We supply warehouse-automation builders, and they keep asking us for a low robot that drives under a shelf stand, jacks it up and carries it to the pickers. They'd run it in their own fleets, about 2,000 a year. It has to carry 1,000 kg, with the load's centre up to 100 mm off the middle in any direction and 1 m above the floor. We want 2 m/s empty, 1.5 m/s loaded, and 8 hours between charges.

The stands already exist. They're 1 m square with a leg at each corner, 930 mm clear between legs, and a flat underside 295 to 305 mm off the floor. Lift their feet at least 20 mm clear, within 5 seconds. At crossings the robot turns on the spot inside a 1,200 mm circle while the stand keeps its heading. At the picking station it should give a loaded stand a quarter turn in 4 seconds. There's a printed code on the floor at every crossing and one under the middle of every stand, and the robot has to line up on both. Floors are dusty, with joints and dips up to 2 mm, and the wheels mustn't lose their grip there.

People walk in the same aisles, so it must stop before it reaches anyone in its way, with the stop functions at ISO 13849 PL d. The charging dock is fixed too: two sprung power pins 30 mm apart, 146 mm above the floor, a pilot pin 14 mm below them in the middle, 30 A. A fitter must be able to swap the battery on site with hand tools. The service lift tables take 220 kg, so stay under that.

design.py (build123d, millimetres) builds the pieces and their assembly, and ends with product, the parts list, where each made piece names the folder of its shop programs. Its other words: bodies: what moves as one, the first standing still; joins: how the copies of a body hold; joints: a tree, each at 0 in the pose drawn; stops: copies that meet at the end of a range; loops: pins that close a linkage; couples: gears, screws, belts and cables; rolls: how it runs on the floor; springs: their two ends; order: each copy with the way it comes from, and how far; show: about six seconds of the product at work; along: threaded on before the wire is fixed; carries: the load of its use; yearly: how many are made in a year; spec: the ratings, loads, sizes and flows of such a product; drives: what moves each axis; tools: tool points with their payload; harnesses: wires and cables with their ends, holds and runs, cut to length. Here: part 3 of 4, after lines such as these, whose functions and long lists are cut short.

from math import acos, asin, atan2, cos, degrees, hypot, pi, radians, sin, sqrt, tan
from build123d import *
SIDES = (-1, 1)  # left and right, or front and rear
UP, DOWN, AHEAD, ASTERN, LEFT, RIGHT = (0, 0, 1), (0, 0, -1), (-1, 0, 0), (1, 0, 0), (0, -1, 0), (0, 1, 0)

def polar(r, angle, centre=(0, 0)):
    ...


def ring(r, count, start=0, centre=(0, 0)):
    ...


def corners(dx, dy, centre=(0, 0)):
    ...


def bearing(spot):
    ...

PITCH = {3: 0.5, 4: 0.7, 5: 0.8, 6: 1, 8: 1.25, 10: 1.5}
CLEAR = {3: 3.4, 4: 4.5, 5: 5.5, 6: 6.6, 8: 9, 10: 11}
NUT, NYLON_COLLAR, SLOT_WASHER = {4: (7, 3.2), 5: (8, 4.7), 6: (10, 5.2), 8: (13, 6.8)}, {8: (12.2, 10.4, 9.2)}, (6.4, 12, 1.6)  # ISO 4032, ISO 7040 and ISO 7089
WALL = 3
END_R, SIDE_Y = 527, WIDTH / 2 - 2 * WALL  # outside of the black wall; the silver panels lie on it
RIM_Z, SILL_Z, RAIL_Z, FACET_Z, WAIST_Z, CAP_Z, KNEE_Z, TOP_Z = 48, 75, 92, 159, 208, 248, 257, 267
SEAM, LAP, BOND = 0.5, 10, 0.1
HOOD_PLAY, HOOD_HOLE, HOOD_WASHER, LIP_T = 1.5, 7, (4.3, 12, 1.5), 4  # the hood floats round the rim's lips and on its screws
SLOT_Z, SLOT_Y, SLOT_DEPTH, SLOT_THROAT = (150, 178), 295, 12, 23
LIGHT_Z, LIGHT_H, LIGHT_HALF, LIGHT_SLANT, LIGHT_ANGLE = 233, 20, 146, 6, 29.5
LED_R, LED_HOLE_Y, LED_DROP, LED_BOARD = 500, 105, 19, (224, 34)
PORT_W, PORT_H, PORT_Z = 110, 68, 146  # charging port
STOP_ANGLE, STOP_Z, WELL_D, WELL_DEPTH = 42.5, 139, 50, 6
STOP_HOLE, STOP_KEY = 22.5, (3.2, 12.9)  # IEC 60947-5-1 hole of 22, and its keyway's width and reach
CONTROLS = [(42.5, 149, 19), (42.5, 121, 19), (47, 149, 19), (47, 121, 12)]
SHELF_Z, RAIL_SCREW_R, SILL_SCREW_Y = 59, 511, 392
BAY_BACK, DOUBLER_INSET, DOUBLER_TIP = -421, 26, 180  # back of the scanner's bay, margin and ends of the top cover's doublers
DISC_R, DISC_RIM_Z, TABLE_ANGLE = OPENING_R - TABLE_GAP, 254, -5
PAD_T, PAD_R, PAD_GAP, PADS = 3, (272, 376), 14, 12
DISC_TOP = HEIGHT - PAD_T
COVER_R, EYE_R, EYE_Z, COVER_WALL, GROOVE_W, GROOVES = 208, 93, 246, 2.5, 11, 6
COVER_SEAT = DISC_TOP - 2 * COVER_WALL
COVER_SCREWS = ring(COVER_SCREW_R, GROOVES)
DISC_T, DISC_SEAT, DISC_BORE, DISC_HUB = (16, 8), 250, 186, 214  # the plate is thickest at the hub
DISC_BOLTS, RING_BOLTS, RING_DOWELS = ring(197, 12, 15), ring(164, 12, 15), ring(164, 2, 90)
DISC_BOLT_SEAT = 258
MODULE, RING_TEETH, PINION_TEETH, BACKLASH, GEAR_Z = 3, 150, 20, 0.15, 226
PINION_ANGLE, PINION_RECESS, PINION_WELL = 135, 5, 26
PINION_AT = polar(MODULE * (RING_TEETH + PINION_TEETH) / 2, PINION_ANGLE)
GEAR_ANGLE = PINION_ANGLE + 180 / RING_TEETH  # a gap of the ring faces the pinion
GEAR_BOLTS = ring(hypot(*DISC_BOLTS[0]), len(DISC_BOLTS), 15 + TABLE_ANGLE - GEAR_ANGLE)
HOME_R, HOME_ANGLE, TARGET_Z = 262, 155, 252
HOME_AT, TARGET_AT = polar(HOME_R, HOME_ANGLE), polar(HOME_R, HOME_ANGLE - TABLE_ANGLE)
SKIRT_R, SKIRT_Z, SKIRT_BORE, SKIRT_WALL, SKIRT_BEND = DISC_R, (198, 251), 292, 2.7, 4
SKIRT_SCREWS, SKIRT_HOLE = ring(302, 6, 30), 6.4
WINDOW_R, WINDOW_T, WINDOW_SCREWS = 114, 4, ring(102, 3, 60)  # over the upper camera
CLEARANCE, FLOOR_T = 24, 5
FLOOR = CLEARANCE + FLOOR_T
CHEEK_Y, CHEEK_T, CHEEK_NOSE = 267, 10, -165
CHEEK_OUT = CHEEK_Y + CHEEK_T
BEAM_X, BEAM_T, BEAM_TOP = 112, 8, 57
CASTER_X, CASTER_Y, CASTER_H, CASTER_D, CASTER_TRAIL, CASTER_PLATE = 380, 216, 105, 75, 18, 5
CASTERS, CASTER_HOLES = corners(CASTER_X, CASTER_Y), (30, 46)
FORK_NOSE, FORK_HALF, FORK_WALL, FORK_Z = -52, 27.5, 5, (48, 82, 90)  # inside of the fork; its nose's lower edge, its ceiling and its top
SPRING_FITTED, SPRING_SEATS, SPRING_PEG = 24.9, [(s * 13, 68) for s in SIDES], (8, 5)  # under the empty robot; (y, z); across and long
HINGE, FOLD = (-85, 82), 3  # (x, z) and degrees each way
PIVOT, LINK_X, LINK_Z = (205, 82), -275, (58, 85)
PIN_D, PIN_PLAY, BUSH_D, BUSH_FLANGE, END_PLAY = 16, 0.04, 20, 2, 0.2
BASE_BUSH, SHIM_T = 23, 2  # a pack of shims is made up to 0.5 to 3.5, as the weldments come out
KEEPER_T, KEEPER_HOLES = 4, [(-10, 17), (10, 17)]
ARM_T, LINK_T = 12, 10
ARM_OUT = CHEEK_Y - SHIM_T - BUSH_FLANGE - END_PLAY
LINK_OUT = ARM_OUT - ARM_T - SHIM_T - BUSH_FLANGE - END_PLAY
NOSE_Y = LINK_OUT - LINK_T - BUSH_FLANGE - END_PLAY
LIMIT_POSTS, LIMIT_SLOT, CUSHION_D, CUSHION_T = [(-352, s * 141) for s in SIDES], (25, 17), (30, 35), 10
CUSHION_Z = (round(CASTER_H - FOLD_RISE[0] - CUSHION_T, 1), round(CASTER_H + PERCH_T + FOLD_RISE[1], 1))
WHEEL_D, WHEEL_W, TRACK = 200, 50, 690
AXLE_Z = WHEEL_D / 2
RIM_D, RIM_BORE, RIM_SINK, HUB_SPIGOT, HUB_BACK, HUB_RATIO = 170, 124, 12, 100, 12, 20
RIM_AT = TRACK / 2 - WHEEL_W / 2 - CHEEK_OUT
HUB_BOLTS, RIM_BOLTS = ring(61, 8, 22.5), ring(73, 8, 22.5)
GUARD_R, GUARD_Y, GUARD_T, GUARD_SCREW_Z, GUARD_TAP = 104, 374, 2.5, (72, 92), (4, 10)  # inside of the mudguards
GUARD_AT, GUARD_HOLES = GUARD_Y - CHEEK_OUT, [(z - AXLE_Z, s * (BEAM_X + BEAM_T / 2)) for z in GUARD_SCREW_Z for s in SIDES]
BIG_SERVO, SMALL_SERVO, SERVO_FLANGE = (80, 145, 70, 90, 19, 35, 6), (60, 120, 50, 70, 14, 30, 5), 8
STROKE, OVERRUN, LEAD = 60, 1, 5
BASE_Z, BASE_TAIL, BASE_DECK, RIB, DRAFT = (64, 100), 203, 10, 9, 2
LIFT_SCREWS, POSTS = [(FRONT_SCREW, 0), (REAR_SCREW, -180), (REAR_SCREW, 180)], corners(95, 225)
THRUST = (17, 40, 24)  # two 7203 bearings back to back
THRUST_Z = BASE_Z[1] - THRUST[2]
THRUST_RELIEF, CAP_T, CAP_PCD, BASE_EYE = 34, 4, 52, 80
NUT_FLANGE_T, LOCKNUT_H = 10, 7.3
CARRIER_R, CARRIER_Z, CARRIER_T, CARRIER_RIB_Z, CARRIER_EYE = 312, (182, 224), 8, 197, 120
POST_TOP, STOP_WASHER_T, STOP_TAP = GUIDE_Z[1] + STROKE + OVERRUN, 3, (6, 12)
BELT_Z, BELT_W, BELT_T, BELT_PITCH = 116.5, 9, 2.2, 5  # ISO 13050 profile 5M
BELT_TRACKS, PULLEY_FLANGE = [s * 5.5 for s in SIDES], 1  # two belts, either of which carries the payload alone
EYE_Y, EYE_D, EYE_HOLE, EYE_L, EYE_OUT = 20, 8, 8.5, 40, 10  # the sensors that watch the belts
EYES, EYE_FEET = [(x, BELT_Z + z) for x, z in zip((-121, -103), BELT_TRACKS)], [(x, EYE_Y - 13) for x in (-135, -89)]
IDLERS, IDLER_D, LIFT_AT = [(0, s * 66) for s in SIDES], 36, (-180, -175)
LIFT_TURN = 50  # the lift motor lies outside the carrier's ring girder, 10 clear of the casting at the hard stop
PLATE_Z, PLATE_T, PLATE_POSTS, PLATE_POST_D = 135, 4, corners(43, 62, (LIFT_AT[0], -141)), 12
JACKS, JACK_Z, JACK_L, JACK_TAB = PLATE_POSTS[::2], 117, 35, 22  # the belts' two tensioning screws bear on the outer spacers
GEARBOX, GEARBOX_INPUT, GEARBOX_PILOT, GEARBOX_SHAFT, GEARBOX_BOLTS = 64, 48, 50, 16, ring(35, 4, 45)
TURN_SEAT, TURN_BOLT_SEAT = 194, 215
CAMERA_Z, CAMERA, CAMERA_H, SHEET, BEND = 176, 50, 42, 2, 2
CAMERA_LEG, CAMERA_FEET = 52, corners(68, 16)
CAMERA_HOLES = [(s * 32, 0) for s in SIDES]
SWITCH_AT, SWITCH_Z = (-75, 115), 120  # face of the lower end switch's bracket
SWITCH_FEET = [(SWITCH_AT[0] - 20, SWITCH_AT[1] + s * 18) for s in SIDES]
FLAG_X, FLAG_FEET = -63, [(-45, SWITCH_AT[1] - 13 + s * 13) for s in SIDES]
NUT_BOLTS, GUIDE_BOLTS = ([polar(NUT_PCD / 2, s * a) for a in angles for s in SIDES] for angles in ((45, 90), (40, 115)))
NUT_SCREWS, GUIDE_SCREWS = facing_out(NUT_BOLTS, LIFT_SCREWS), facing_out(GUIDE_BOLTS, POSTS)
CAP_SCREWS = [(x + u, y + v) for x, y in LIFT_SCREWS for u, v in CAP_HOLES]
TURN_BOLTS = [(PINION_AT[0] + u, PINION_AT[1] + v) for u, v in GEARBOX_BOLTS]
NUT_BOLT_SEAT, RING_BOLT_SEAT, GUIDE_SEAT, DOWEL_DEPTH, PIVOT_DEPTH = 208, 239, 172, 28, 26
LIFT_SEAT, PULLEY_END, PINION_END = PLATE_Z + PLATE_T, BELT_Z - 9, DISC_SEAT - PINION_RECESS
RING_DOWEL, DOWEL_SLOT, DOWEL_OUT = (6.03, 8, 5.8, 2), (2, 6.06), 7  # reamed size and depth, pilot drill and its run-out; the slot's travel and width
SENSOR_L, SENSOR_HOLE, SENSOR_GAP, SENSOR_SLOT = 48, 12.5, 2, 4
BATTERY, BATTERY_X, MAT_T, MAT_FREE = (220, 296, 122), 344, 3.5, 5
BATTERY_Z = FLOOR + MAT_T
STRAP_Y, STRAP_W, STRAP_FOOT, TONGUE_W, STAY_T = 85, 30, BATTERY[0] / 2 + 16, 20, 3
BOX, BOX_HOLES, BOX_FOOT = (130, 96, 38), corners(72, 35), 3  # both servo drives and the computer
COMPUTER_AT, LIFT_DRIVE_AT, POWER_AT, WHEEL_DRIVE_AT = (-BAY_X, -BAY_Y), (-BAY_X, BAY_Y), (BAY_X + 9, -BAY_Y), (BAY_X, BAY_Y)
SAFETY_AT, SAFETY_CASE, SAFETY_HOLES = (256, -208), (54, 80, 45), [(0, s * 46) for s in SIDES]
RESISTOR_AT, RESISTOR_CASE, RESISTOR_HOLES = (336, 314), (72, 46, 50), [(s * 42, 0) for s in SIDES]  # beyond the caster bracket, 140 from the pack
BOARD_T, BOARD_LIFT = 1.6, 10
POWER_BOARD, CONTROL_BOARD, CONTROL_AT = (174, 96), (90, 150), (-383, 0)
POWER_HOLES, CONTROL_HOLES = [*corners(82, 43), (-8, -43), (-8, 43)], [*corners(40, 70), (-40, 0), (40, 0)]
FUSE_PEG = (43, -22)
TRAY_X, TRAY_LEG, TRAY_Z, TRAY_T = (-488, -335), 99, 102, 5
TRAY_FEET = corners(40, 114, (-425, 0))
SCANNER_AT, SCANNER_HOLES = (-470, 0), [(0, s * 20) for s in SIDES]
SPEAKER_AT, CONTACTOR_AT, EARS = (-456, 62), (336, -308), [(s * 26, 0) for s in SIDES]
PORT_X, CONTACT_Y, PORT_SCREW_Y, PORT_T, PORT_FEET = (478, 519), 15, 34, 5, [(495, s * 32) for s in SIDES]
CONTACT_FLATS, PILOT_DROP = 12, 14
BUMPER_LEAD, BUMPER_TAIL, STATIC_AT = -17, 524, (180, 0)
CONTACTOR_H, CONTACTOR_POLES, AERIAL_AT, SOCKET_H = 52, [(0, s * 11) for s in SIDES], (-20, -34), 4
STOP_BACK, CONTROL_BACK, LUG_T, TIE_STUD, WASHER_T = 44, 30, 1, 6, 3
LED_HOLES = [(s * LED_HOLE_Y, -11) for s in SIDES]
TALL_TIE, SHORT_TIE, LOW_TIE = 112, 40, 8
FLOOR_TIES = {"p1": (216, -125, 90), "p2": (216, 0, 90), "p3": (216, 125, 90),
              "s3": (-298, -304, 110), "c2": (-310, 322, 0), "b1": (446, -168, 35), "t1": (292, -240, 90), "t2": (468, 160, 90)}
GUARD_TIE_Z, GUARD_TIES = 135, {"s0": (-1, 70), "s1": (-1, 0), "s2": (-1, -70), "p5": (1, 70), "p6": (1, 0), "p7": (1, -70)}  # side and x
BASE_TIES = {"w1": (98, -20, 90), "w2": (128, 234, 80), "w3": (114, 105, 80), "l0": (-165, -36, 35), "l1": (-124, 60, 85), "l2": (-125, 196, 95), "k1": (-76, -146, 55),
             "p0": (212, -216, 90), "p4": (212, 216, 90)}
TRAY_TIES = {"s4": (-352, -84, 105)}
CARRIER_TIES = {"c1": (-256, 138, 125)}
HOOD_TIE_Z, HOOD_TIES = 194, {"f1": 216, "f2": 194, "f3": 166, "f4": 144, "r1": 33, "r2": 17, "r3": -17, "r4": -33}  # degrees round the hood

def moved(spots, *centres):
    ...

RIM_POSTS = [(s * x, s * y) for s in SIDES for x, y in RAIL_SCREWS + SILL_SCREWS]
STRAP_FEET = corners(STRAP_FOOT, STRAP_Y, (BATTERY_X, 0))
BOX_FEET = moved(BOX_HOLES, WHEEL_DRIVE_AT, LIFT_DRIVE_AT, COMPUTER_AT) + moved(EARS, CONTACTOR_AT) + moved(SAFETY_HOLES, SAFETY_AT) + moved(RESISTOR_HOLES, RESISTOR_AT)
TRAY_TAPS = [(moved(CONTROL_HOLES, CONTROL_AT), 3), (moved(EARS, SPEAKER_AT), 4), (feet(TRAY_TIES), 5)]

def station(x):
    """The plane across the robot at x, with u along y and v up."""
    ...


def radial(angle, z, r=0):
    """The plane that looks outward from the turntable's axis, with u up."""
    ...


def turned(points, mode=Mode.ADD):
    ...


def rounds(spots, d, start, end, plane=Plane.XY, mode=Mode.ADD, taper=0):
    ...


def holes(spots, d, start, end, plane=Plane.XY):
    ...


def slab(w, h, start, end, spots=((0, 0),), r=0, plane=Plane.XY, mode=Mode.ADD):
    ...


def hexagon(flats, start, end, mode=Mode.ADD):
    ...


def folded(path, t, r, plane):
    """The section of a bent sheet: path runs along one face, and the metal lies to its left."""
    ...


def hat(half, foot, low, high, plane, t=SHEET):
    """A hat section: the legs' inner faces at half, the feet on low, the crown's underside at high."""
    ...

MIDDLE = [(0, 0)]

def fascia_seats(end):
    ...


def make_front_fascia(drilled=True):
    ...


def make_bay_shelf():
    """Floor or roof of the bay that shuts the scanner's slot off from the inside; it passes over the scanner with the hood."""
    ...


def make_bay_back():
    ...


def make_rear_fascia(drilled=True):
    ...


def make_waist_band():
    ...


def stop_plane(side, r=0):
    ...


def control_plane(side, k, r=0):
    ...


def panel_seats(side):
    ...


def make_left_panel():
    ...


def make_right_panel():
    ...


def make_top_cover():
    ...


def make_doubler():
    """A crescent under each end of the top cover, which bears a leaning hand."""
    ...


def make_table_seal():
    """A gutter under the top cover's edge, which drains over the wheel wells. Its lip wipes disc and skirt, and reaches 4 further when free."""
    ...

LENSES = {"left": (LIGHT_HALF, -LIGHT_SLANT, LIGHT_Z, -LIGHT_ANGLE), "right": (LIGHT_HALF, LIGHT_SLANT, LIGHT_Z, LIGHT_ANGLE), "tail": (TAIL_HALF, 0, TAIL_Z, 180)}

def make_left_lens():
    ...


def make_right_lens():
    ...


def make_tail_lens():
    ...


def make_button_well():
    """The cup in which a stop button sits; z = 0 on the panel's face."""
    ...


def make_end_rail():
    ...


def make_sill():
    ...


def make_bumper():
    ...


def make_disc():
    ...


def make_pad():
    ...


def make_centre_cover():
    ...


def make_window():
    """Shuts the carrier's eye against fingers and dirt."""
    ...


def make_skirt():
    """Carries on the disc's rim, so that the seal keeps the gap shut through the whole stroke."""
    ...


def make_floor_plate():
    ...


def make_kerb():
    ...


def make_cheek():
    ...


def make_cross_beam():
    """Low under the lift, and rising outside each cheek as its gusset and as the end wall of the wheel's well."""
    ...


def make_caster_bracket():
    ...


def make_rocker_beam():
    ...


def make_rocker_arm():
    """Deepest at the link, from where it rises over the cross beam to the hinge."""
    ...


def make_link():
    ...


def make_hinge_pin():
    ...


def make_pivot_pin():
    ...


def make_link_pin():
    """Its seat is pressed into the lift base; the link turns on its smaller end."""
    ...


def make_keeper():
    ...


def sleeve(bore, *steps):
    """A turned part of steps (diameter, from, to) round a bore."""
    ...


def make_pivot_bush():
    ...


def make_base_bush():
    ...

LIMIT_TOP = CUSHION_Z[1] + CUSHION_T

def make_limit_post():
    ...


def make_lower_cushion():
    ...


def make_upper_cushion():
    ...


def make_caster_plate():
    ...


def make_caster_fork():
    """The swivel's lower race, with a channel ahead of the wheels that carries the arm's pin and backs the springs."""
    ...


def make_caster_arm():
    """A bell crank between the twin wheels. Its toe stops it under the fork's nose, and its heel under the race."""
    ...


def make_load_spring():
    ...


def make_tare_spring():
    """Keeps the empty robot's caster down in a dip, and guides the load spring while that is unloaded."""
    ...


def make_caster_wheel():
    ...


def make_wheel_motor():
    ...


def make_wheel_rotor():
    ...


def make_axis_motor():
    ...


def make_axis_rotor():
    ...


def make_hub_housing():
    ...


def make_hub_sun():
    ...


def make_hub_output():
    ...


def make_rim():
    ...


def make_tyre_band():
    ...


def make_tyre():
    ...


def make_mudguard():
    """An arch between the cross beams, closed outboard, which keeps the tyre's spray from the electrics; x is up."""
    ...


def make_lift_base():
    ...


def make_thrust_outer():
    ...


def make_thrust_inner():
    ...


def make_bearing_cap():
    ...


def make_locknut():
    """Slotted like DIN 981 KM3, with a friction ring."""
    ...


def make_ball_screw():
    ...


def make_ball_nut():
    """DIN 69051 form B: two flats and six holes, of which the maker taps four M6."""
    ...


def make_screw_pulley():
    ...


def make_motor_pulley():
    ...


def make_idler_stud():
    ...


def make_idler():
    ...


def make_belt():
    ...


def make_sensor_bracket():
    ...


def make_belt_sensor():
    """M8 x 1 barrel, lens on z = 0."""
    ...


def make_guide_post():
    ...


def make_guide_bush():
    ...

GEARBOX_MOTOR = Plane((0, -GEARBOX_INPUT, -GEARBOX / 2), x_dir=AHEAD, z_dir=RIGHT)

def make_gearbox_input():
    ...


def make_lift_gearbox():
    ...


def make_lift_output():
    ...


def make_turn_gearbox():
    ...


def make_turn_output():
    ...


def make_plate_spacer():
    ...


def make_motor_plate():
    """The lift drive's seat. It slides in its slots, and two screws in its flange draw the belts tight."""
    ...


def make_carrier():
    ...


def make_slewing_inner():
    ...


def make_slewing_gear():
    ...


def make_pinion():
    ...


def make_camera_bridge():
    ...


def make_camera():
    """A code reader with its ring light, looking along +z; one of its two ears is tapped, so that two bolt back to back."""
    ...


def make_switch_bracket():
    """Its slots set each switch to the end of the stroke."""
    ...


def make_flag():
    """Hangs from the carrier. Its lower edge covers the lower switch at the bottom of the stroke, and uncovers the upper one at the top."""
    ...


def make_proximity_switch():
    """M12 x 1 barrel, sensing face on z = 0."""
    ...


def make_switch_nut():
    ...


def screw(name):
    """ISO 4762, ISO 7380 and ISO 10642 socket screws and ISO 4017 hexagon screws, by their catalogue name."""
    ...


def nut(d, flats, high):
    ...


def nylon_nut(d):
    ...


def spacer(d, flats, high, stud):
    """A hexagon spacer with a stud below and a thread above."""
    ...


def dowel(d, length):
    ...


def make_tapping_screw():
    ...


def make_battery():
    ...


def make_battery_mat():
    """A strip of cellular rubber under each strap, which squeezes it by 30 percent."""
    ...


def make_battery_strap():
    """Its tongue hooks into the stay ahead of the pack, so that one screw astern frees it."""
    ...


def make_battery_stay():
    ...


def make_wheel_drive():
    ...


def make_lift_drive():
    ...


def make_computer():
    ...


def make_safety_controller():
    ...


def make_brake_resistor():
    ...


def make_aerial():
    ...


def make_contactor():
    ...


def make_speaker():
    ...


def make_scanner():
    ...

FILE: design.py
def make_tray():
    under = TRAY_Z - TRAY_T
    with BuildPart() as tray:
        extrude(hat(TRAY_LEG - TRAY_T, TRAY_FEET[-1][1] + 8, FLOOR, under, station(TRAY_X[0]), TRAY_T), TRAY_X[1] - TRAY_X[0])
        holes(TRAY_FEET, CLEAR[5], FLOOR, under)
        holes(moved(SCANNER_HOLES, SCANNER_AT), CLEAR[5], under, TRAY_Z)  # play to aim the scanner
        for spots, d in TRAY_TAPS:
            holes(spots, d, under, TRAY_Z)
    return tray.part


def bare_board(size, spots):
    with BuildPart() as board:
        slab(*size, 0, BOARD_T)
        holes(spots, 3.2, 0, BOARD_T)
    return board.part


def make_power_board():
    with BuildPart() as board:
        add(bare_board(POWER_BOARD, POWER_HOLES))
        holes([FUSE_PEG], 2.4, 0, BOARD_T)
    return board.part


def make_control_board():
    return bare_board(CONTROL_BOARD, CONTROL_HOLES)


def make_light_board():
    return bare_board(LED_BOARD, LED_HOLES)

def funnel_body(grow):
    """The room of the charging funnel, or its outside."""
    with BuildPart() as body:
        for x, less in ((PORT_X[0] + WALL - grow, 26), (PORT_X[1], 0)):
            with BuildSketch(station(x)):
                RectangleRounded(PORT_W - less + 2 * grow, PORT_H - less + 2 * grow, 4 + grow)
        loft(ruled=True)
        fillet(body.edges().group_by(Axis.X)[0], WALL / 2 + grow)
    return body.part


def make_charging_funnel():
    with BuildPart() as funnel:
        add(funnel_body(WALL))
        add(funnel_body(0), mode=Mode.SUBTRACT)
        slab(12, 2, PORT_X[0] + 1, PORT_X[0] + 2 * WALL, corners(CONTACT_Y, CONTACT_FLATS / 2 + 1.15), plane=Plane.YZ)  # ribs that keep the contacts from turning
        for y, d in ((CONTACT_Y, 6.4), (PORT_SCREW_Y, CLEAR[5])):
            holes([(s * y, 0) for s in SIDES], d, PORT_X[0], PORT_X[0] + WALL, Plane.YZ)
        holes([(0, -PILOT_DROP)], CLEAR[4], PORT_X[0], PORT_X[0] + WALL, Plane.YZ)
    return funnel.part


CONTACT_PROFILE = [(2.3, 20), (3, 19.3), (3, 0), (7, 0), (7, -8)]


def make_charging_contact():
    """A fixed pad for one of the dock's sprung pins."""
    with BuildPart() as contact:
        turned([(0, CONTACT_PROFILE[0][1]), *CONTACT_PROFILE, (0, CONTACT_PROFILE[-1][1])])
        slab(CONTACT_FLATS, 2 * CONTACT_FLATS, CONTACT_PROFILE[-1][1], CONTACT_PROFILE[0][1], mode=Mode.INTERSECT)
    return contact.part


def make_port_bracket():
    """A fork, which stands well clear of the contacts and their lugs."""
    x = PORT_X[0]
    with BuildPart() as bracket:
        extrude(folded([(x - PORT_T, PORT_Z + 9), (x - PORT_T, FLOOR), (PORT_FEET[0][0] + 10, FLOOR)], PORT_T, PORT_T, Plane.XZ), 45, both=True)
        slab(52, 56, x - PORT_T, x, [(0, PORT_Z)], 8, Plane.YZ, Mode.SUBTRACT)
        holes([(s * PORT_SCREW_Y, PORT_Z) for s in SIDES], 5, x - PORT_T, x, Plane.YZ)
        holes(PORT_FEET, CLEAR[5], FLOOR, FLOOR + PORT_T)
    return bracket.part


def make_stop_switch():
    """z = 0 on the well's floor."""
    with BuildPart() as switch:
        rounds(MIDDLE, 30, 0, 7)
        rounds(MIDDLE, 22, -STOP_BACK, 0)
        slab(STOP_KEY[1] - 0.4, STOP_KEY[0] - 0.3, -1.6, 0, [(STOP_KEY[1] / 2, 0)])
    return switch.part


def make_stop_cap():
    """Latched 4.5 in, its whole rim still stands above the well, where fingers twist it free."""
    with BuildPart() as cap:
        turned([(0, 7), (12, 7), (12, 12), (20, 12, 1), (20, 20, 1.5), (10, 21, 20), (0, 21)])
    return cap.part


def control(d, face):
    """A panel control: bezel, threaded barrel, and its face as an (r, z) profile."""
    with BuildPart() as part:
        turned([(0, -CONTROL_BACK), (d / 2, -CONTROL_BACK), (d / 2, 0), (d / 2 + 2, 0), (d / 2 + 2, 1), (d / 2 + 0.5, 2.5), *face])
    return part.part


def make_button():
    return control(CONTROLS[0][2], [(8.5, 2.5), (8.5, 1.5), (7.5, 1.5), (7.5, 3), (0, 3)])


def make_selector():
    with BuildPart() as selector:
        add(make_button())
        rounds(MIDDLE, 12, 3, 5)
        slab(7.5, 2, -8, 5, mode=Mode.SUBTRACT)  # keyway
    return selector.part


def make_service_socket():
    return control(CONTROLS[3][2], [(4.5, 2.5), (4.5, -5), (0, -5)])


def make_static_strap():
    """Its last 45 trail on the floor."""
    with BuildPart() as strap:
        extrude(folded([(90, SHEET), (45, SHEET), (14, CLEARANCE), (-9, CLEARANCE)], SHEET, 4, Plane.XZ), 10, both=True)
        holes(MIDDLE, CLEAR[5], 0, CLEARANCE)
    return strap.part


def tie_mount(high, stud):
    """A saddle for a cable that runs along x, on a stem with an M5 stud or on an adhesive foot."""
    with BuildPart() as mount:
        if stud:
            hexagon(8, 0, high - 5)
            rounds(MIDDLE, 5, -stud, 0)
        else:
            slab(19, 19, 0, 2, r=2)
        slab(14, 9, high - 7, high)
        slab(7, 9, high - 4.5, high - 1.5, mode=Mode.SUBTRACT)
    return mount.part


# ---------------------------------------------------------------- Places


def at(point, z_dir=UP, x_dir=None):
    return Plane(point, x_dir=x_dir or (ASTERN if not z_dir[0] else UP), z_dir=z_dir).location


def on(spots, z, way=UP):
    return [at((*spot, z), way) for spot in spots]


def outward(spot, y):
    """On both sides at (x, z): z points outward and y up."""
    return [at((spot[0], s * y, spot[1]), (0, s, 0), (-s, 0, 0)) for s in SIDES]


def inward(spot, y):
    return [place * FLIP for place in outward(spot, y)]


def turned_out(spots, z):
    """At each spot, with x pointing away from the turntable's axis."""
    return [Location((*spot, z), (0, 0, bearing(spot))) for spot in spots]


def standing(ties, z, way=UP):
    return {name: at((x, y, z), way, (*polar(1, heading), 0)) for name, (x, y, heading) in ties.items()}


FLIP, ENDS = Rot(180, 0, 0), [Rot(0, 0, 180), Rot(0, 0, 0)]
CASTER_SPRINGS = [at((x + FORK_NOSE, y + u, z), ASTERN) for x, y in CASTERS for u, z in SPRING_SEATS]
AXLES = [at((0, s * CHEEK_OUT, AXLE_Z), (0, s, 0), UP) for s in SIDES]
WHEEL_MOTORS, RIMS = ([axle * Pos(0, 0, z) for axle in AXLES] for z in (-HUB_BACK, RIM_AT))
SHORT_PINS, LONG_PINS = [place * ENDS[0] for place in outward(HINGE, CHEEK_OUT)] + outward((LINK_X, LINK_Z[0]), ARM_OUT), outward(PIVOT, CHEEK_OUT)
SHIMS = inward(HINGE, CHEEK_Y) + inward((LINK_X, LINK_Z[0]), ARM_OUT - ARM_T) + inward(PIVOT, CHEEK_Y)
BUSHES = outward(HINGE, ARM_OUT) + outward((LINK_X, LINK_Z[0]), LINK_OUT) + inward((LINK_X, LINK_Z[1]), LINK_OUT - LINK_T)
LIFT_SHAFT, TURN_DRIVE = at((*LIFT_AT, LIFT_SEAT), DOWN), at((*PINION_AT, TURN_SEAT))
LIFT_DRIVE = LIFT_SHAFT * Rot(0, 0, -LIFT_TURN)
EYE_SEATS = [at((x, EYE_Y, z), RIGHT) for x, z in EYES]
AXIS_MOTORS = [LIFT_DRIVE * GEARBOX_MOTOR.location * ENDS[0], TURN_DRIVE * GEARBOX_MOTOR.location]
IN_MESH, TABLE = Rot(0, 0, PINION_ANGLE + 180), Rot(0, 0, TABLE_ANGLE)
SWITCH_SEATS = [(at((*SWITCH_AT, z), ASTERN), FLAG_X - SENSOR_GAP - SWITCH_AT[0], SHEET) for z in (SWITCH_Z, SWITCH_Z + STROKE)]
SWITCH_SEATS += [(at((*HOME_AT, CARRIER_Z[1])), TARGET_Z - SENSOR_GAP - CARRIER_Z[1], CARRIER_T)]  # seat, how far the switch stands out, wall
BOARD_POSTS = on(moved(POWER_HOLES, POWER_AT), FLOOR) + on(moved(CONTROL_HOLES, CONTROL_AT), TRAY_Z)
LIGHT_BOARDS = [Rot(0, 0, -turn) * at((BOARD_T - LED_R, 0, z - LED_DROP - LED_HOLES[0][1]), AHEAD, LEFT) for _, _, z, turn in LENSES.values()]
WELLS = [stop_plane(s, END_R + WALL).location for s in SIDES]
PANEL_HOLES = [[control_plane(s, k, END_R + WALL).location for s in SIDES] for k in range(len(CONTROLS))]
BEHIND_PANEL = Pos(0, 0, BOND - WALL - 0.12) * FLIP
JACK_NUTS = [at((x, y - JACK_TAB - PLATE_T, JACK_Z), LEFT) for x, y in JACKS]
HOOD_SEATS = [seat.location for seats in (fascia_seats, panel_seats) for s in SIDES for seat in seats(s)]
STRAPS = [Pos(BATTERY_X, s * STRAP_Y, FLOOR) for s in SIDES]
CONTACTS = [at((PORT_X[0] + WALL, s * CONTACT_Y, PORT_Z), AHEAD) for s in SIDES]
PILOT = at((PORT_X[0] + WALL, 0, PORT_Z - PILOT_DROP), AHEAD)
MOUNTS = {"Tall tie post": standing(FLOOR_TIES, FLOOR),
          "Tie post": standing(BASE_TIES, BASE_Z[1]) | standing(CARRIER_TIES, CARRIER_Z[1] - CARRIER_T, DOWN) | standing(TRAY_TIES, TRAY_Z),
          "Tie pad": {name: radial(a, HOOD_TIE_Z, END_R - WALL - 0.08).location * FLIP * Rot(0, 0, 90) for name, a in HOOD_TIES.items()}
          | {name: at((x, s * (GUARD_Y + GUARD_T), GUARD_TIE_Z), (0, s, 0)) for name, (s, x) in GUARD_TIES.items()}}

# Every machine screw: its size and its places. All but those that carry current have a DIN 267-28 locking patch.
SCREWS = {
    "Keeper screw": ("ISO4762 M5x12", [place * Pos(*spot, KEEPER_T) for place in SHORT_PINS + LONG_PINS for spot in KEEPER_HOLES]),
    "Limit screw": ("ISO7380 M6x16", on(LIMIT_POSTS, CLEARANCE, DOWN)),
    "Caster screw": ("ISO4762 M8x14", on(moved(corners(*CASTER_HOLES), *CASTERS), CASTER_H - CASTER_PLATE, DOWN)),
    "Hub screw": ("ISO4762 M8x25", [axle * Pos(*spot, -CHEEK_T) * FLIP for axle in AXLES for spot in HUB_BOLTS]),
    "Rim screw": ("ISO4762 M8x50", [rim * Pos(*spot, WHEEL_W - RIM_SINK) for rim in RIMS for spot in RIM_BOLTS]),
    "Motor screw": ("ISO4762 M5x20", [motor * Pos(*spot, -SERVO_FLANGE) * FLIP for motors, frame in ((WHEEL_MOTORS, BIG_SERVO), (AXIS_MOTORS, SMALL_SERVO))
                                      for motor in motors for spot in ring(frame[3] / 2, 4, 45)]),
    "Cap screw": ("ISO10642 M4x12", on(CAP_SCREWS, BASE_Z[1] + CAP_T)),
    "Post screw": ("ISO4762 M8x20", on(POSTS, BASE_Z[0] - WASHER_T, DOWN)),
    "Stop screw": ("ISO7380 M6x12", on(POSTS, POST_TOP + STOP_WASHER_T)),
    "Gearbox screw": ("ISO7380 M5x12", [LIFT_DRIVE * Pos(*spot, PLATE_T) for spot in GEARBOX_BOLTS]),
    "Shaft screw": ("ISO7380 M5x12", on([LIFT_AT], PULLEY_END - SHEET, DOWN) + on([PINION_AT], PINION_END + SHEET)),
    "Plate screw": ("ISO4762 M6x14", on(PLATE_POSTS, LIFT_SEAT + SLOT_WASHER[2])),
    "Bracket screw": ("ISO4762 M5x10", on(CAMERA_FEET + SWITCH_FEET, BASE_Z[1] + SHEET) + on(FLAG_FEET, CARRIER_RIB_Z - SHEET, DOWN) + on(EYE_FEET, BASE_Z[1] + SHEET)),
    "Camera screw": ("ISO4762 M4x14", on(CAMERA_HOLES[:1], CAMERA_Z - 6, DOWN) + on(CAMERA_HOLES[1:], CAMERA_Z + SHEET + 6)),
    "Jack screw": (f"ISO4017 M5x{JACK_L}", [at((x, y - PLATE_POST_D / 2 - JACK_L, JACK_Z), LEFT) for x, y in JACKS]),
    "Guide screw": ("ISO4762 M6x35", on(GUIDE_SCREWS, NUT_BOLT_SEAT)),
    "Nut screw": ("ISO4762 M6x35", on(NUT_SCREWS, NUT_BOLT_SEAT)),
    "Turn screw": ("ISO4762 M5x30", on(TURN_BOLTS, TURN_BOLT_SEAT)),
    "Ring screw": ("ISO4762 M8x30", on(RING_BOLTS, RING_BOLT_SEAT)),
    "Skirt screw": ("ISO7380 M5x10", on(SKIRT_SCREWS, CARRIER_Z[1] + SKIRT_WALL)),
    "Window screw": ("ISO7380 M4x10", on(WINDOW_SCREWS, CARRIER_Z[1] + WINDOW_T)),
    "Disc screw": ("ISO4762 M8x25", [TABLE * place for place in on(DISC_BOLTS, DISC_BOLT_SEAT)]),
    "Cover screw": ("ISO7380 M4x10", [TABLE * place for place in on(COVER_SCREWS, COVER_SEAT + COVER_WALL)]),
    "Target screw": ("ISO10642 M6x10", [TABLE * at((*TARGET_AT, TARGET_Z), DOWN)]),
    "Floor screw": ("ISO4762 M5x8", on(STRAP_FEET[:2], FLOOR + STAY_T) + on(STRAP_FEET[2:], FLOOR + SHEET)),
    "Foot screw": ("ISO4762 M5x10", on(TRAY_FEET, FLOOR + TRAY_T) + on(PORT_FEET, FLOOR + PORT_T)),
    "Case screw": ("ISO4762 M4x8", on(BOX_FEET, FLOOR + BOX_FOOT) + on(moved(EARS, SPEAKER_AT), TRAY_Z + BOX_FOOT)),
    "Scanner screw": ("ISO7380 M4x10", on(moved(SCANNER_HOLES, SCANNER_AT), TRAY_Z - TRAY_T, DOWN)),
    "Board screw": ("ISO4762 M3x6", [post * Pos(0, 0, BOARD_LIFT + BOARD_T) for post in BOARD_POSTS]),
    "Pole screw": ("ISO4762 M5x8", on(moved(CONTACTOR_POLES, CONTACTOR_AT), FLOOR + CONTACTOR_H + LUG_T)),
    "Port screw": ("ISO7380 M5x8", [at((PORT_X[0] + WALL, s * PORT_SCREW_Y, PORT_Z), ASTERN) for s in SIDES]),
    "Strap screw": ("ISO7380 M5x8", on([STATIC_AT], CLEARANCE - SHEET, DOWN)),
    "Rail screw": ("ISO4762 M5x10", on(RIM_POSTS, SHELF_Z + WALL)),
    "Guard screw": ("ISO7380 M4x10", [axle * Pos(*spot, GUARD_AT + GUARD_T) for axle in AXLES for spot in GUARD_HOLES]),
    "Pilot contact": ("ISO7380 M4x16", [PILOT * FLIP]),
    "Hood screw": ("ISO7380 M4x10", [seat * Pos(0, 0, HOOD_WASHER[2]) for seat in HOOD_SEATS]),
}


def screws(name):
    size, places = SCREWS[name]
    return copies(screw(size), places)


def copies(piece, places):
    return [place * piece for place in places]


if __name__ == "__main__":
    assembly = Compound(children=[
        Location((0, 0, CLEARANCE)) * make_floor_plate(),  # Floor plate-1
        *copies(make_cross_beam(), [Pos(s * (BEAM_X + BEAM_T / 2), 0, 0) for s in SIDES]),  # Cross beam
        *copies(make_cheek(), [Pos(0, s * (CHEEK_Y + CHEEK_T / 2), 0) for s in SIDES]),  # Cheek
        *copies(make_kerb(), [end * Pos(0, 0, FLOOR) for end in ENDS]),  # Kerb
        *copies(make_caster_bracket(), [Pos(0, s * CASTER_Y, 0) for s in SIDES]),  # Caster bracket
        ENDS[0] * make_rocker_beam(),  # Rocker beam-1
        *copies(make_rocker_arm(), [Pos(0, s * (ARM_OUT - ARM_T / 2), 0) for s in SIDES]),  # Rocker arm
        *copies(make_link(), [Pos(LINK_X, s * (LINK_OUT - LINK_T / 2), sum(LINK_Z) / 2) for s in SIDES]),  # Link
        *copies(make_pivot_bush(), BUSHES),  # Pivot bush
        *copies(make_base_bush(), outward(PIVOT, ARM_OUT)),  # Base bush
        *copies(sleeve(PIN_D + 0.1, (22, 0, SHIM_T)), SHIMS),  # Shim pack
        *copies(make_hinge_pin(), SHORT_PINS),  # Hinge pin
        *copies(make_pivot_pin(), LONG_PINS),  # Pivot pin
        *copies(make_link_pin(), outward((LINK_X, LINK_Z[1]), NOSE_Y - DOWEL_DEPTH)),  # Link pin
        *copies(make_keeper(), SHORT_PINS + LONG_PINS),  # Keeper
        *copies(make_limit_post(), on(LIMIT_POSTS, 0)),  # Limit post
        *copies(make_lower_cushion(), on(LIMIT_POSTS, CUSHION_Z[0])),  # Lower cushion
        *copies(make_upper_cushion(), on(LIMIT_POSTS, CUSHION_Z[1])),  # Upper cushion
        *copies(sleeve(8.4, (CUSHION_D[1], 0, WASHER_T)), on(LIMIT_POSTS, LIMIT_TOP)),  # Limit washer
        *copies(sleeve(8.4, (30, 0, WASHER_T)), on(POSTS, BASE_Z[0], DOWN)),  # Wide washer
        *copies(nylon_nut(8), on(LIMIT_POSTS, LIMIT_TOP + WASHER_T)),  # Limit nut
        *copies(make_caster_plate(), on(CASTERS, 0)),  # Caster plate
        *copies(make_caster_fork(), on(CASTERS, 0)),  # Caster fork
        *copies(make_caster_arm(), on(CASTERS, 0)),  # Caster arm
        *copies(make_load_spring(), CASTER_SPRINGS),  # Load spring, 375 N/mm, 25 mm free
        *copies(make_tare_spring(), CASTER_SPRINGS),  # Tare spring, 2.9 N/mm, 44.5 mm free
        *copies(make_caster_wheel(), on(moved([(CASTER_TRAIL, 0)], *CASTERS), CASTER_D / 2, RIGHT)),  # Caster wheel
        *copies(make_hub_housing(), AXLES),  # Hub housing
        *copies(make_hub_sun(), AXLES),  # Hub sun
        *copies(make_hub_output(), AXLES),  # Hub output
        *copies(make_wheel_motor(), WHEEL_MOTORS),  # Wheel motor
        *copies(make_wheel_rotor(), WHEEL_MOTORS),  # Wheel rotor
        *copies(make_rim(), RIMS),  # Rim
        *copies(make_tyre_band(), RIMS),  # Tyre band
        *copies(make_tyre(), RIMS),  # Tyre
        *copies(make_mudguard(), AXLES),  # Mudguard
        Location() * make_lift_base(),  # Lift base-1
        *copies(make_thrust_outer(), on(LIFT_SCREWS, THRUST_Z)),  # Bearing outer ring
        *copies(make_thrust_inner(), on(LIFT_SCREWS, THRUST_Z)),  # Bearing inner ring
        *copies(make_bearing_cap(), on(LIFT_SCREWS, BASE_Z[1])),  # Bearing cap
        *copies(make_locknut(), on(LIFT_SCREWS, THRUST_Z)),  # Locknut
        *copies(make_ball_screw(), on(LIFT_SCREWS, 0)),  # Ball screw
        *copies(make_ball_nut(), turned_out(LIFT_SCREWS, CARRIER_Z[0])),  # Ball nut
        *copies(make_screw_pulley(), on(LIFT_SCREWS, BELT_Z)),  # Screw pulley
        Location((*LIFT_AT, BELT_Z)) * make_motor_pulley(),  # Motor pulley-1
        *copies(sleeve(5.3, (24, 0, SHEET)), on([LIFT_AT], PULLEY_END, DOWN) + on([PINION_AT], PINION_END)),  # Shaft washer
        *copies(make_idler_stud(), on(IDLERS, BASE_Z[1])),  # Idler stud
        *copies(make_idler(), on(IDLERS, BASE_Z[1])),  # Idler
        *copies(make_belt(), [Pos(0, 0, BELT_Z + z) for z in BELT_TRACKS]),  # Belt
        Location() * make_sensor_bracket(),  # Sensor bracket-1
        *copies(make_belt_sensor(), [seat * Pos(0, 0, EYE_OUT) for seat in EYE_SEATS]),  # Belt sensor
        *copies(nut(EYE_D, 13, 3), [place for seat in EYE_SEATS for place in (seat, seat * Pos(0, 0, -SHEET) * FLIP)]),  # Sensor nut
        *copies(make_plate_spacer(), on(PLATE_POSTS, BASE_Z[1])),  # Plate spacer
        Location((*LIFT_AT, PLATE_Z)) * make_motor_plate(),  # Motor plate-1
        *copies(nut(5, *NUT[5]), JACK_NUTS),  # Jack nut
        *copies(sleeve(SLOT_WASHER[0], (SLOT_WASHER[1], 0, SLOT_WASHER[2])), on(PLATE_POSTS, LIFT_SEAT)),  # Slot washer
        LIFT_DRIVE * make_lift_gearbox(),  # Lift gearbox-1
        LIFT_SHAFT * make_lift_output(),  # Lift output-1
        AXIS_MOTORS[0] * make_gearbox_input(),  # Lift input-1
        TURN_DRIVE * make_turn_gearbox(),  # Turn gearbox-1
        TURN_DRIVE * IN_MESH * make_turn_output(),  # Turn output-1
        AXIS_MOTORS[1] * make_gearbox_input(),  # Turn input-1
        *copies(make_axis_motor(), AXIS_MOTORS),  # Axis motor
        *copies(make_axis_rotor(), AXIS_MOTORS),  # Axis rotor
        *copies(make_guide_post(), on(POSTS, 0)),  # Guide post
        *copies(make_guide_bush(), turned_out(POSTS, 0)),  # Guide bush
        *copies(sleeve(6.4, (30, 0, STOP_WASHER_T)), on(POSTS, POST_TOP)),  # Stop washer
        Location() * make_carrier(),  # Carrier-1
        Location((0, 0, CARRIER_Z[1])) * make_window(),  # Window-1
        Location() * make_camera_bridge(),  # Camera bridge-1
        *copies(make_camera(), [at((0, 0, CAMERA_Z), DOWN, AHEAD), at((0, 0, CAMERA_Z + SHEET))]),  # Camera
        Location() * make_switch_bracket(),  # Switch bracket-1
        Location() * make_flag(),  # Flag-1
        *copies(make_proximity_switch(), [seat * Pos(0, 0, out) for seat, out, _ in SWITCH_SEATS]),  # Proximity switch
        *copies(make_switch_nut(), [place for seat, _, wall in SWITCH_SEATS for place in (seat, seat * Pos(0, 0, -wall) * FLIP)]),  # Switch nut
        *copies(dowel(6, 20), on(RING_DOWELS, CARRIER_Z[1] - DOWEL_OUT)),  # Ring dowel
        Location() * make_slewing_inner(),  # Slewing race-1
        Rot(0, 0, GEAR_ANGLE) * make_slewing_gear(),  # Slewing gear-1
        Location((*PINION_AT, GEAR_Z)) * IN_MESH * make_pinion(),  # Pinion-1
        Location() * make_skirt(),  # Skirt-1
        TABLE * make_disc(),  # Disc-1
        TABLE * make_centre_cover(),  # Centre cover-1
        *copies(make_pad(), [TABLE * Location((0, 0, DISC_TOP), (0, 0, 360 * (k + 0.5) / PADS)) for k in range(PADS)]),  # Pad
        *copies(make_battery_mat(), STRAPS),  # Battery mat
        Location((BATTERY_X, 0, BATTERY_Z)) * make_battery(),  # Battery-1
        *copies(make_battery_strap(), STRAPS),  # Battery strap
        *copies(make_battery_stay(), STRAPS),  # Battery stay
        Location() * make_port_bracket(),  # Port bracket-1
        Location((0, 0, PORT_Z)) * make_charging_funnel(),  # Charging funnel-1
        *copies(make_charging_contact(), CONTACTS),  # Charging contact
        *copies(nut(6, *NUT[6]), [place * Pos(0, 0, z) for z in (WALL, WALL + NUT[6][1] + LUG_T) for place in CONTACTS]),  # Contact nut
        *copies(nut(4, *NUT[4]), [PILOT * Pos(0, 0, z) for z in (WALL, WALL + NUT[4][1] + LUG_T)]),  # Pilot nut
        Location((*WHEEL_DRIVE_AT, FLOOR)) * make_wheel_drive(),  # Wheel drive-1
        Location((*LIFT_DRIVE_AT, FLOOR)) * make_lift_drive(),  # Lift drive-1
        Location((*COMPUTER_AT, FLOOR)) * make_computer(),  # Computer-1
        Location((*COMPUTER_AT, FLOOR)) * Pos(*AERIAL_AT, BOX[2]) * make_aerial(),  # Aerial-1
        Location((*CONTACTOR_AT, FLOOR)) * make_contactor(),  # Contactor-1
        Location((*SAFETY_AT, FLOOR)) * make_safety_controller(),  # Safety controller-1
        Location((*RESISTOR_AT, FLOOR)) * make_brake_resistor(),  # Brake resistor-1
        Location() * make_tray(),  # Tray-1
        Location((*SCANNER_AT, TRAY_Z)) * make_scanner(),  # Scanner-1
        Location((*SPEAKER_AT, TRAY_Z)) * make_speaker(),  # Speaker-1
        *copies(spacer(3, 5.5, BOARD_LIFT, 5), BOARD_POSTS),  # Board spacer
        Location((*POWER_AT, FLOOR + BOARD_LIFT)) * make_power_board(),  # Power board-1
        Location((*CONTROL_AT, TRAY_Z + BOARD_LIFT)) * make_control_board(),  # Control board-1

        Location(STATIC_AT) * make_static_strap(),  # Static strap-1
        *copies(tie_mount(TALL_TIE, TIE_STUD), MOUNTS["Tall tie post"].values()),  # Tall tie post
        *copies(tie_mount(SHORT_TIE, TIE_STUD), MOUNTS["Tie post"].values()),  # Tie post
        *copies(tie_mount(LOW_TIE, 0), MOUNTS["Tie pad"].values()),  # Tie pad
        *copies(spacer(5, 10, SHELF_Z - FLOOR, 6), on(RIM_POSTS, FLOOR)),  # Rail spacer
        *copies(make_end_rail(), ENDS),  # End rail
        *copies(make_sill(), ENDS),  # Sill
        *copies(make_bumper(), ENDS),  # Bumper
        Location() * make_front_fascia(),  # Front fascia-1
        *copies(make_bay_shelf(), [Pos(0, 0, (sum(SLOT_Z) + s * (SLOT_THROAT + WALL)) / 2) for s in SIDES]),  # Bay shelf
        Location((BAY_BACK, 0, sum(SLOT_Z) / 2)) * make_bay_back(),  # Bay back-1
        Location() * make_rear_fascia(),  # Rear fascia-1
        *copies(make_waist_band(), [Pos(0, s * (SIDE_Y - WALL / 2), 0) for s in SIDES]),  # Waist band
        Location() * make_left_panel(),  # Left panel-1
        Location() * make_right_panel(),  # Right panel-1
        Location() * make_top_cover(),  # Top cover-1
        Location() * make_table_seal(),  # Table seal-1
        *copies(make_doubler(), [side * Pos(0, 0, TOP_Z - 2 * WALL - BOND) for side in ENDS]),  # Doubler
        Rot(0, 0, LIGHT_ANGLE) * make_left_lens(),  # Left lens-1
        Rot(0, 0, -LIGHT_ANGLE) * make_right_lens(),  # Right lens-1
        ENDS[0] * make_tail_lens(),  # Tail lens-1
        *copies(make_light_board(), LIGHT_BOARDS),  # Light board
        *copies(make_tapping_screw(), [board * Pos(*spot) * FLIP for board in LIGHT_BOARDS for spot in LED_HOLES]),  # Light screw
        *copies(make_button_well(), WELLS),  # Button well
        *copies(make_stop_switch(), [well * Pos(0, 0, -WELL_DEPTH) for well in WELLS]),  # Stop switch
        *copies(make_stop_cap(), [well * Pos(0, 0, -WELL_DEPTH) for well in WELLS]),  # Stop button
        *copies(nut(22, 27, 5), [well * Pos(0, 0, -WELL_DEPTH - 2) * FLIP for well in WELLS]),  # Stop nut
        *copies(make_button(), PANEL_HOLES[0]),  # Lit button
        *copies(make_button(), PANEL_HOLES[1]),  # Plain button
        *copies(make_selector(), PANEL_HOLES[2]),  # Selector
        *copies(make_service_socket(), PANEL_HOLES[3]),  # Service socket
        *copies(nut(CONTROLS[0][2], 22, 3), [hole * BEHIND_PANEL for pair in PANEL_HOLES[:3] for hole in pair]),  # Button nut
        *copies(nut(CONTROLS[3][2], 15, 3), [hole * Pos(0, 0, 0.06) * BEHIND_PANEL for hole in PANEL_HOLES[3]]),  # Socket nut
        *copies(sleeve(HOOD_WASHER[0], (HOOD_WASHER[1], 0, HOOD_WASHER[2])), HOOD_SEATS),  # Hood washer
        *screws("Keeper screw"),  # Keeper screw
        *screws("Limit screw"),  # Limit screw
        *screws("Caster screw"),  # Caster screw
        *screws("Hub screw"),  # Hub screw
        *screws("Rim screw"),  # Rim screw
        *screws("Motor screw"),  # Motor screw
        *screws("Cap screw"),  # Cap screw
        *screws("Post screw"),  # Post screw
        *screws("Stop screw"),  # Stop screw
        *screws("Gearbox screw"),  # Gearbox screw
        *screws("Shaft screw"),  # Shaft screw
        *screws("Plate screw"),  # Plate screw
        *screws("Bracket screw"),  # Bracket screw
        *screws("Camera screw"),  # Camera screw
        *screws("Guide screw"),  # Guide screw
        *screws("Nut screw"),  # Nut screw
        *screws("Turn screw"),  # Turn screw
        *screws("Ring screw"),  # Ring screw
        *screws("Skirt screw"),  # Skirt screw
        *screws("Window screw"),  # Window screw
        *screws("Disc screw"),  # Disc screw
        *screws("Cover screw"),  # Cover screw
        *screws("Target screw"),  # Target screw
        *screws("Floor screw"),  # Floor screw
        *screws("Foot screw"),  # Foot screw
        *screws("Case screw"),  # Case screw
        *screws("Scanner screw"),  # Scanner screw
        *screws("Board screw"),  # Board screw
        *screws("Pole screw"),  # Pole screw
        *screws("Port screw"),  # Port screw
        *screws("Strap screw"),  # Strap screw
        *screws("Rail screw"),  # Rail screw
        *screws("Guard screw"),  # Guard screw
        *screws("Jack screw"),  # Jack screw
        *screws("Pilot contact"),  # Pilot contact
        *screws("Hood screw"),  # Hood screw
    ])


# ---------------------------------------------------------------- The product


def some(name, first, last=None):
    return [f"{name}-{k}" for k in range(first, (last or first) + 1)]


def every(name):
    return some(name, 1, len(SCREWS[name][1]))


def each(k, *names):
    return [f"{name}-{k}" for name in names]


def caster_springs(k):
    """A caster's springs, each with its seat in the fork."""
    return {f"{name}-{n}": CASTER_SPRINGS[n - 1] for name in SPRINGS for n in (2 * k - 1, 2 * k)}


def made(material, finish, *names):
    return {name: {"folder": name.lower().replace(" ", "_"), "material": material, "finish": finish} for name in names}


def bought(name, material, finish, grams, *threads, **more):
    return {"bought": name, "material": material, "finish": finish, "grams": grams, **({"threads": sum(threads, [])} if threads else {}), **more}


def female(d, start, end, spots=MIDDLE, plane=Plane.XY, pitch=None, male=False):
    point = lambda spot, z: [round(v, 3) for v in plane.from_local_coords((*spot, z))]
    return [{"male": male, "d": d, "pitch": pitch or PITCH[d], "from": point(spot, start), "to": point(spot, end)} for spot in spots]


def male(d, start, end, pitch=None):
    return female(d, start, end, pitch=pitch, male=True)


def origin(place):
    return [round(v, 3) for v in place.position]


def axis(place, sense=1):
    return [round(sense * v, 6) for v in place.z_axis.direction]


STEEL, ALLOY, NYLON, ZINC, BLACK, SILVER = "steel C45", "aluminium 6061-T6", "PA6", "zinc steel", "#17181a plastic", "#c3c7cb paint"
HUB = "planetary wheel hub reducer 20:1, 100 N m, 8000 N radial, sealed IP65"
WHEEL_SERVO = "servo motor 80 frame 48 V 750 W 19 A 2.4 N m 3000 rpm, 4000 at most, 24 V spring brake 2.4 N m for 700 J an emergency stop, 17-bit safety encoder"
AXIS_SERVO = "servo motor 60 frame 48 V 400 W 10 A 1.27 N m 3000 rpm, 24 V spring brake 1.3 N m, 17-bit encoder"
LIFT_GEARBOX, TURN_GEARBOX = "hypoid angle gearbox 60 frame 10:1, 25 N m", "planetary angle gearbox 60 frame 20:1, 40 N m"
BALL_SCREW, BEARING = "ball screw 25 x 5 with machined end, nut with tapped flange, and wipers", "matched pair of sealed angular-contact bearings 7203, 17 x 40 x 24"
SLEWING_RING = "sealed four-point slewing ring bearing, 150 teeth of module 3"
CASTER, IDLER = "sprung twin-wheel swivel castor 2 x 75 x 35, cast polyurethane, 600 kg, 8.7 mm of travel", "belt idler roller 36 x 24 on ball bearings, M10 stud"
TYRE = "press-on tyre 200 x 50 x 170, cast polyurethane of 93 Shore A on a steel band, 600 kg"
STOP = "emergency stop button 22 mm, 40 mm mushroom, twist to release, locating lug, two NC contacts 24 V 3 A"
SPRINGS = {"Load spring, 375 N/mm, 25 mm free": bought(CASTER, "spring steel", "red paint", 42), "Tare spring, 2.9 N/mm, 44.5 mm free": bought(CASTER, "spring steel", ZINC, 3)}

PIECES = {
    **made("mild steel S235", "black paint", "Cross beam", "Kerb"),
    **made("structural steel S355", "black paint", "Floor plate", "Cheek", "Caster bracket", "Rocker beam", "Rocker arm"),
    **made("mild steel S235", ZINC, "Link", "Keeper", "Bearing cap", "Motor plate", "Camera bridge", "Switch bracket", "Sensor bracket", "Flag", "Battery strap", "Battery stay", "Port bracket"),
    **made("structural steel S355", "blackened steel", "Rim"),
    **made("alloy steel 42CrMo4", "blackened steel", "Hinge pin", "Pivot pin", "Link pin", "Pinion"),
    **made("free-cutting steel 11SMnPb30", ZINC, "Limit post"),
    **made(STEEL, "chrome", "Guide post"),
    **made("phosphor bronze", "phosphor bronze", "Guide bush"),
    **made("copper", "silver", "Charging contact"),
    **made("aluminium A356", "aluminium A356", "Lift base"),  # heat-treated to T6 by the foundry
    **made("aluminium A356", "#232422 paint", "Carrier", "Disc"),  # heat-treated to T6 by the foundry
    **made("aluminium 3003-H14", ALLOY, "Tray"),
    **made("aluminium 6063-T6", SILVER, "End rail", "Sill"),
    **made("rubber NBR", "#2b2c29 rubber", "Pad", "Lower cushion", "Upper cushion"),
    **made("foam", "#2b2c29 rubber", "Battery mat"),
    **made("acrylic", "clear", "Window"),
    **made("ABS", BLACK, "Front fascia", "Rear fascia", "Waist band", "Skirt", "Button well", "Bay shelf", "Bay back", "Doubler", "Mudguard"),
    **made("ABS", "#262725 plastic", "Centre cover"),
    **made("ABS", SILVER, "Left panel", "Right panel", "Top cover"),
    **made("PC", "#9fd0ff plastic", "Left lens", "Right lens", "Tail lens"),
    **made("PA6-GF30 V0", BLACK, "Charging funnel"),
    **made("FR4", "green", "Power board", "Control board", "Light board"),
    **{name: {"bought": size} for name, (size, _) in SCREWS.items()},
    "Light screw": {"bought": "TAPPING 2.9x9.5"},
    "Limit nut": {"bought": "ISO7040 M8"},
    "Jack nut": {"bought": "ISO4032 M5"},
    "Hood screw": {"bought": SCREWS["Hood screw"][0], "material": "stainless steel 304", "finish": "stainless steel 304"},
    "Pilot contact": {"bought": SCREWS["Pilot contact"][0], "material": "brass C360", "finish": "brass C360"},
    "Pilot nut": {"bought": "ISO4032 M4", "material": "brass C360", "finish": "brass C360"},
    "Slot washer": {"bought": "ISO7089 M6"},
    "Contact nut": {"bought": "ISO4032 M6", "material": "brass C360", "finish": "brass C360"},
    "Ring dowel": {"bought": "ISO2338 6x20"},
    "Wide washer": bought("hardened washer 8.4 x 30 x 3, 45 HRC", "alloy steel 42CrMo4", "blackened steel", 15),
    "Limit washer": bought("wide washer 8.4 x 35 x 3", STEEL, ZINC, 21),
    "Hood washer": bought("captive washer 4.3 x 12 x 1.5", "stainless steel 304", "stainless steel 304", 1.2),
    "Shim pack": bought("shim washers DIN 988 16 x 22, packed to 2", STEEL, STEEL, 3),
    "Shaft washer": bought("hardened washer 5.3 x 24 x 2, 45 HRC", "alloy steel 42CrMo4", "blackened steel", 7),
    "Stop washer": bought("hardened washer 6.4 x 30 x 3, 45 HRC", "alloy steel 42CrMo4", "blackened steel", 16),
    "Locknut": bought("self-locking bearing locknut M17 x 1, 28 across", STEEL, "blackened steel", 18, female(THRUST[0], 0, -LOCKNUT_H, pitch=1)),
    "Pivot bush": bought("self-lubricating flanged bronze bush 16 x 20 x 12", "phosphor bronze", "phosphor bronze", 15),
    "Base bush": bought("self-lubricating flanged bronze bush 16 x 20 x 25", "phosphor bronze", "phosphor bronze", 29),
    "Plate spacer": bought("round spacer M6 x 35 with hexagon, male-female", STEEL, ZINC, 32, male(6, 0, -10), female(6, 35, 23)),
    "Rail spacer": bought("hexagon spacer M5 x 30, male-female", STEEL, ZINC, 20, male(5, 0, -6), female(5, 30, 20)),
    "Board spacer": bought("hexagon spacer M3 x 10, male-female", "brass C360", "brass C360", 2, male(3, 0, -5), female(3, 10, 4)),
    "Tall tie post": bought("steel stand-off cable tie mount 112 high, M5 stud", STEEL, ZINC, 50, male(5, 0, -TIE_STUD)),
    "Tie post": bought("steel stand-off cable tie mount 40 high, M5 stud", STEEL, ZINC, 20, male(5, 0, -TIE_STUD)),
    "Tie pad": bought("self-adhesive cable tie mount 19 x 19", NYLON, BLACK, 1),
    "Caster plate": bought(CASTER, STEEL, ZINC, 670),
    "Caster fork": bought(CASTER, STEEL, ZINC, 730),
    "Caster arm": bought(CASTER, STEEL, ZINC, 370),
    **SPRINGS,
    "Caster wheel": bought(CASTER, NYLON, "#4a4c48 plastic", 700),
    "Tyre": bought(TYRE, "TPU", "#5a5c55 rubber", 440),
    "Tyre band": bought(TYRE, "structural steel S355", "blackened steel", 540),
    "Hub housing": bought(HUB, STEEL, "dark grey paint", 3400, female(8, 0, 18, HUB_BOLTS), female(5, -HUB_BACK, 14 - HUB_BACK, ring(BIG_SERVO[3] / 2, 4, 45))),
    "Hub sun": bought(HUB, STEEL, STEEL, 300),
    "Hub output": bought(HUB, STEEL, "dark grey paint", 2800, female(8, RIM_AT, 29, RIM_BOLTS)),
    "Wheel motor": bought(WHEEL_SERVO, ALLOY, "black paint", 2400),
    "Wheel rotor": bought(WHEEL_SERVO, STEEL, STEEL, 900),
    "Axis motor": bought(AXIS_SERVO, ALLOY, "black paint", 1200),
    "Axis rotor": bought(AXIS_SERVO, STEEL, STEEL, 400),
    **{f"{job} gearbox": bought(name, ALLOY, "grey paint", grams, female(5, 0, -12, GEARBOX_BOLTS), female(5, 0, 14, ring(SMALL_SERVO[3] / 2, 4, 45), GEARBOX_MOTOR))
       for job, name, grams in (("Lift", LIFT_GEARBOX, 1200), ("Turn", TURN_GEARBOX, 1500))},
    "Lift input": bought(LIFT_GEARBOX, STEEL, STEEL, 130),
    "Turn input": bought(TURN_GEARBOX, STEEL, STEEL, 130),
    "Lift output": bought(LIFT_GEARBOX, STEEL, STEEL, 120, female(5, LIFT_SEAT - PULLEY_END - 1, LIFT_SEAT - PULLEY_END - 15)),
    "Turn output": bought(TURN_GEARBOX, STEEL, STEEL, 170, female(5, PINION_END - TURN_SEAT - 1, PINION_END - TURN_SEAT - 15)),
    "Bearing outer ring": bought(BEARING, "bearing steel 100Cr6", STEEL, 80),
    "Bearing inner ring": bought(BEARING, "bearing steel 100Cr6", STEEL, 50),
    "Ball screw": bought(BALL_SCREW, "bearing steel 100Cr6", STEEL, 550, male(THRUST[0], THRUST_Z + 2, THRUST_Z - 10, 1)),
    "Ball nut": bought(BALL_SCREW, "bearing steel 100Cr6", STEEL, 390, female(6, 0, -NUT_FLANGE_T, NUT_BOLTS)),
    "Screw pulley": bought("two-track timing pulley 48-5M-9, keyed bore 17", ALLOY, ALLOY, 260),
    "Motor pulley": bought("two-track timing pulley 30-5M-9, keyed bore 16", STEEL, "blackened steel", 250),
    "Idler stud": bought(IDLER, STEEL, ZINC, 55, male(10, 0, -14)),
    "Idler": bought(IDLER, STEEL, STEEL, 120),
    "Belt": bought("high-torque timing belt 1750-5M-9, endless, 400 N working pull, matched in pairs", "rubber CR", "black rubber", 65),
    "Belt sensor": bought("photoelectric sensor M8, 20 mm with background suppression, PNP, 24 V", "stainless steel 304", "stainless steel 304", 14, male(EYE_D, 0, 5 - EYE_L, 1)),
    "Sensor nut": bought("sensor nut M8 x 1", "brass C360", "chrome", 2, female(EYE_D, 0, 3, pitch=1)),
    "Slewing race": bought(SLEWING_RING, "alloy steel 42CrMo4", "blackened steel", 4900),
    "Slewing gear": bought(SLEWING_RING, "alloy steel 42CrMo4", "blackened steel", 10500, female(8, DISC_SEAT, GEAR_Z, GEAR_BOLTS)),
    "Camera": bought("code-reading camera with ring light, USB, 5 V 2.5 W", ALLOY, "black paint", 160, female(4, 0, 6, CAMERA_HOLES[:1])),
    "Proximity switch": bought("inductive proximity sensor M12, 4 mm, PNP, 24 V", "brass C360", "chrome", 25, male(12, 0, 5 - SENSOR_L, 1)),
    "Switch nut": bought("sensor nut M12 x 1", "brass C360", "chrome", 4, female(12, 0, 4, pitch=1)),
    "Battery": bought("lithium-ion battery pack 50.4 V 39 Ah with BMS protection, thermistors, 60 A fuse, a 3 A outlet, and a charge inlet with 40 A fuse and pilot-switched relay", ALLOY, "#2c4f8a paint", 14000),
    "Wheel drive": bought("two-axis servo drive 48 V, 2 x 25 A, 60 A peak, CAN, inrush limiter, brake chopper, safe stop 1, safe torque off, four safely limited speeds, safe direction, "
                          "standstill output, safe brake control and test with a two-channel release input", ALLOY, "dark grey paint", 900),
    "Brake resistor": bought("aluminium-clad brake resistor 2 ohm, 100 W, 3 kJ a stop, with NC thermostat 120 C", ALLOY, ALLOY, 350),
    "Safety controller": bought("configurable safety controller, ISO 13849 PL e, 24 V 3 W, two test outputs, twelve safe inputs, ten safe outputs, CAN", "PC", "#e6c21a plastic", 220),
    "Lift drive": bought("two-axis servo drive 48 V, 2 x 12 A, 30 A peak, CAN, inrush limiter, safe stop 1, safe torque off, safe cam output, brake outputs fed from its bus", ALLOY, "dark grey paint", 750),
    "Computer": bought("fanless computer 12 V 15 W with CAN and wireless client", ALLOY, ALLOY, 700, female(6.35, BOX[2], BOX[2] + 6, [AERIAL_AT], pitch=0.706, male=True)),
    "Aerial": bought("stub antenna 2.4 and 5 GHz, SMA", "ABS", BLACK, 12, female(6.35, 0, 8, pitch=0.706)),
    "Contactor": bought("sealed DC contactor 100 A with mirror contact, coil 24 V 6 W", "PBT-GF30", BLACK, 190, female(5, CONTACTOR_H, CONTACTOR_H - 12, CONTACTOR_POLES)),
    "Scanner": bought("safety laser scanner, IEC 61496 type 3, four switched protective fields to 3 m, two OSSD outputs, 24 V 4 W", "PC", BLACK, 600, female(4, 0, 10, SCANNER_HOLES)),
    "Speaker": bought("warning speaker 24 V 2 W", "ABS", BLACK, 40),
    "Static strap": bought("antistatic drag strap of conductive rubber", "rubber", "black rubber", 6),
    "Table seal": bought("self-adhesive wiper seal profile with gutter and flocked lip, 2450 long", "rubber EPDM", "black rubber", 95),
    "Bumper": bought("self-adhesive safety edge 12 x 18, 930 long, two NC channels 24 V", "rubber EPDM", "#303234 rubber", 170),
    "Stop switch": bought(STOP, NYLON, BLACK, 30, male(22, 0, -14, 1)),
    "Stop button": bought(STOP, NYLON, "#e0281c plastic", 10),
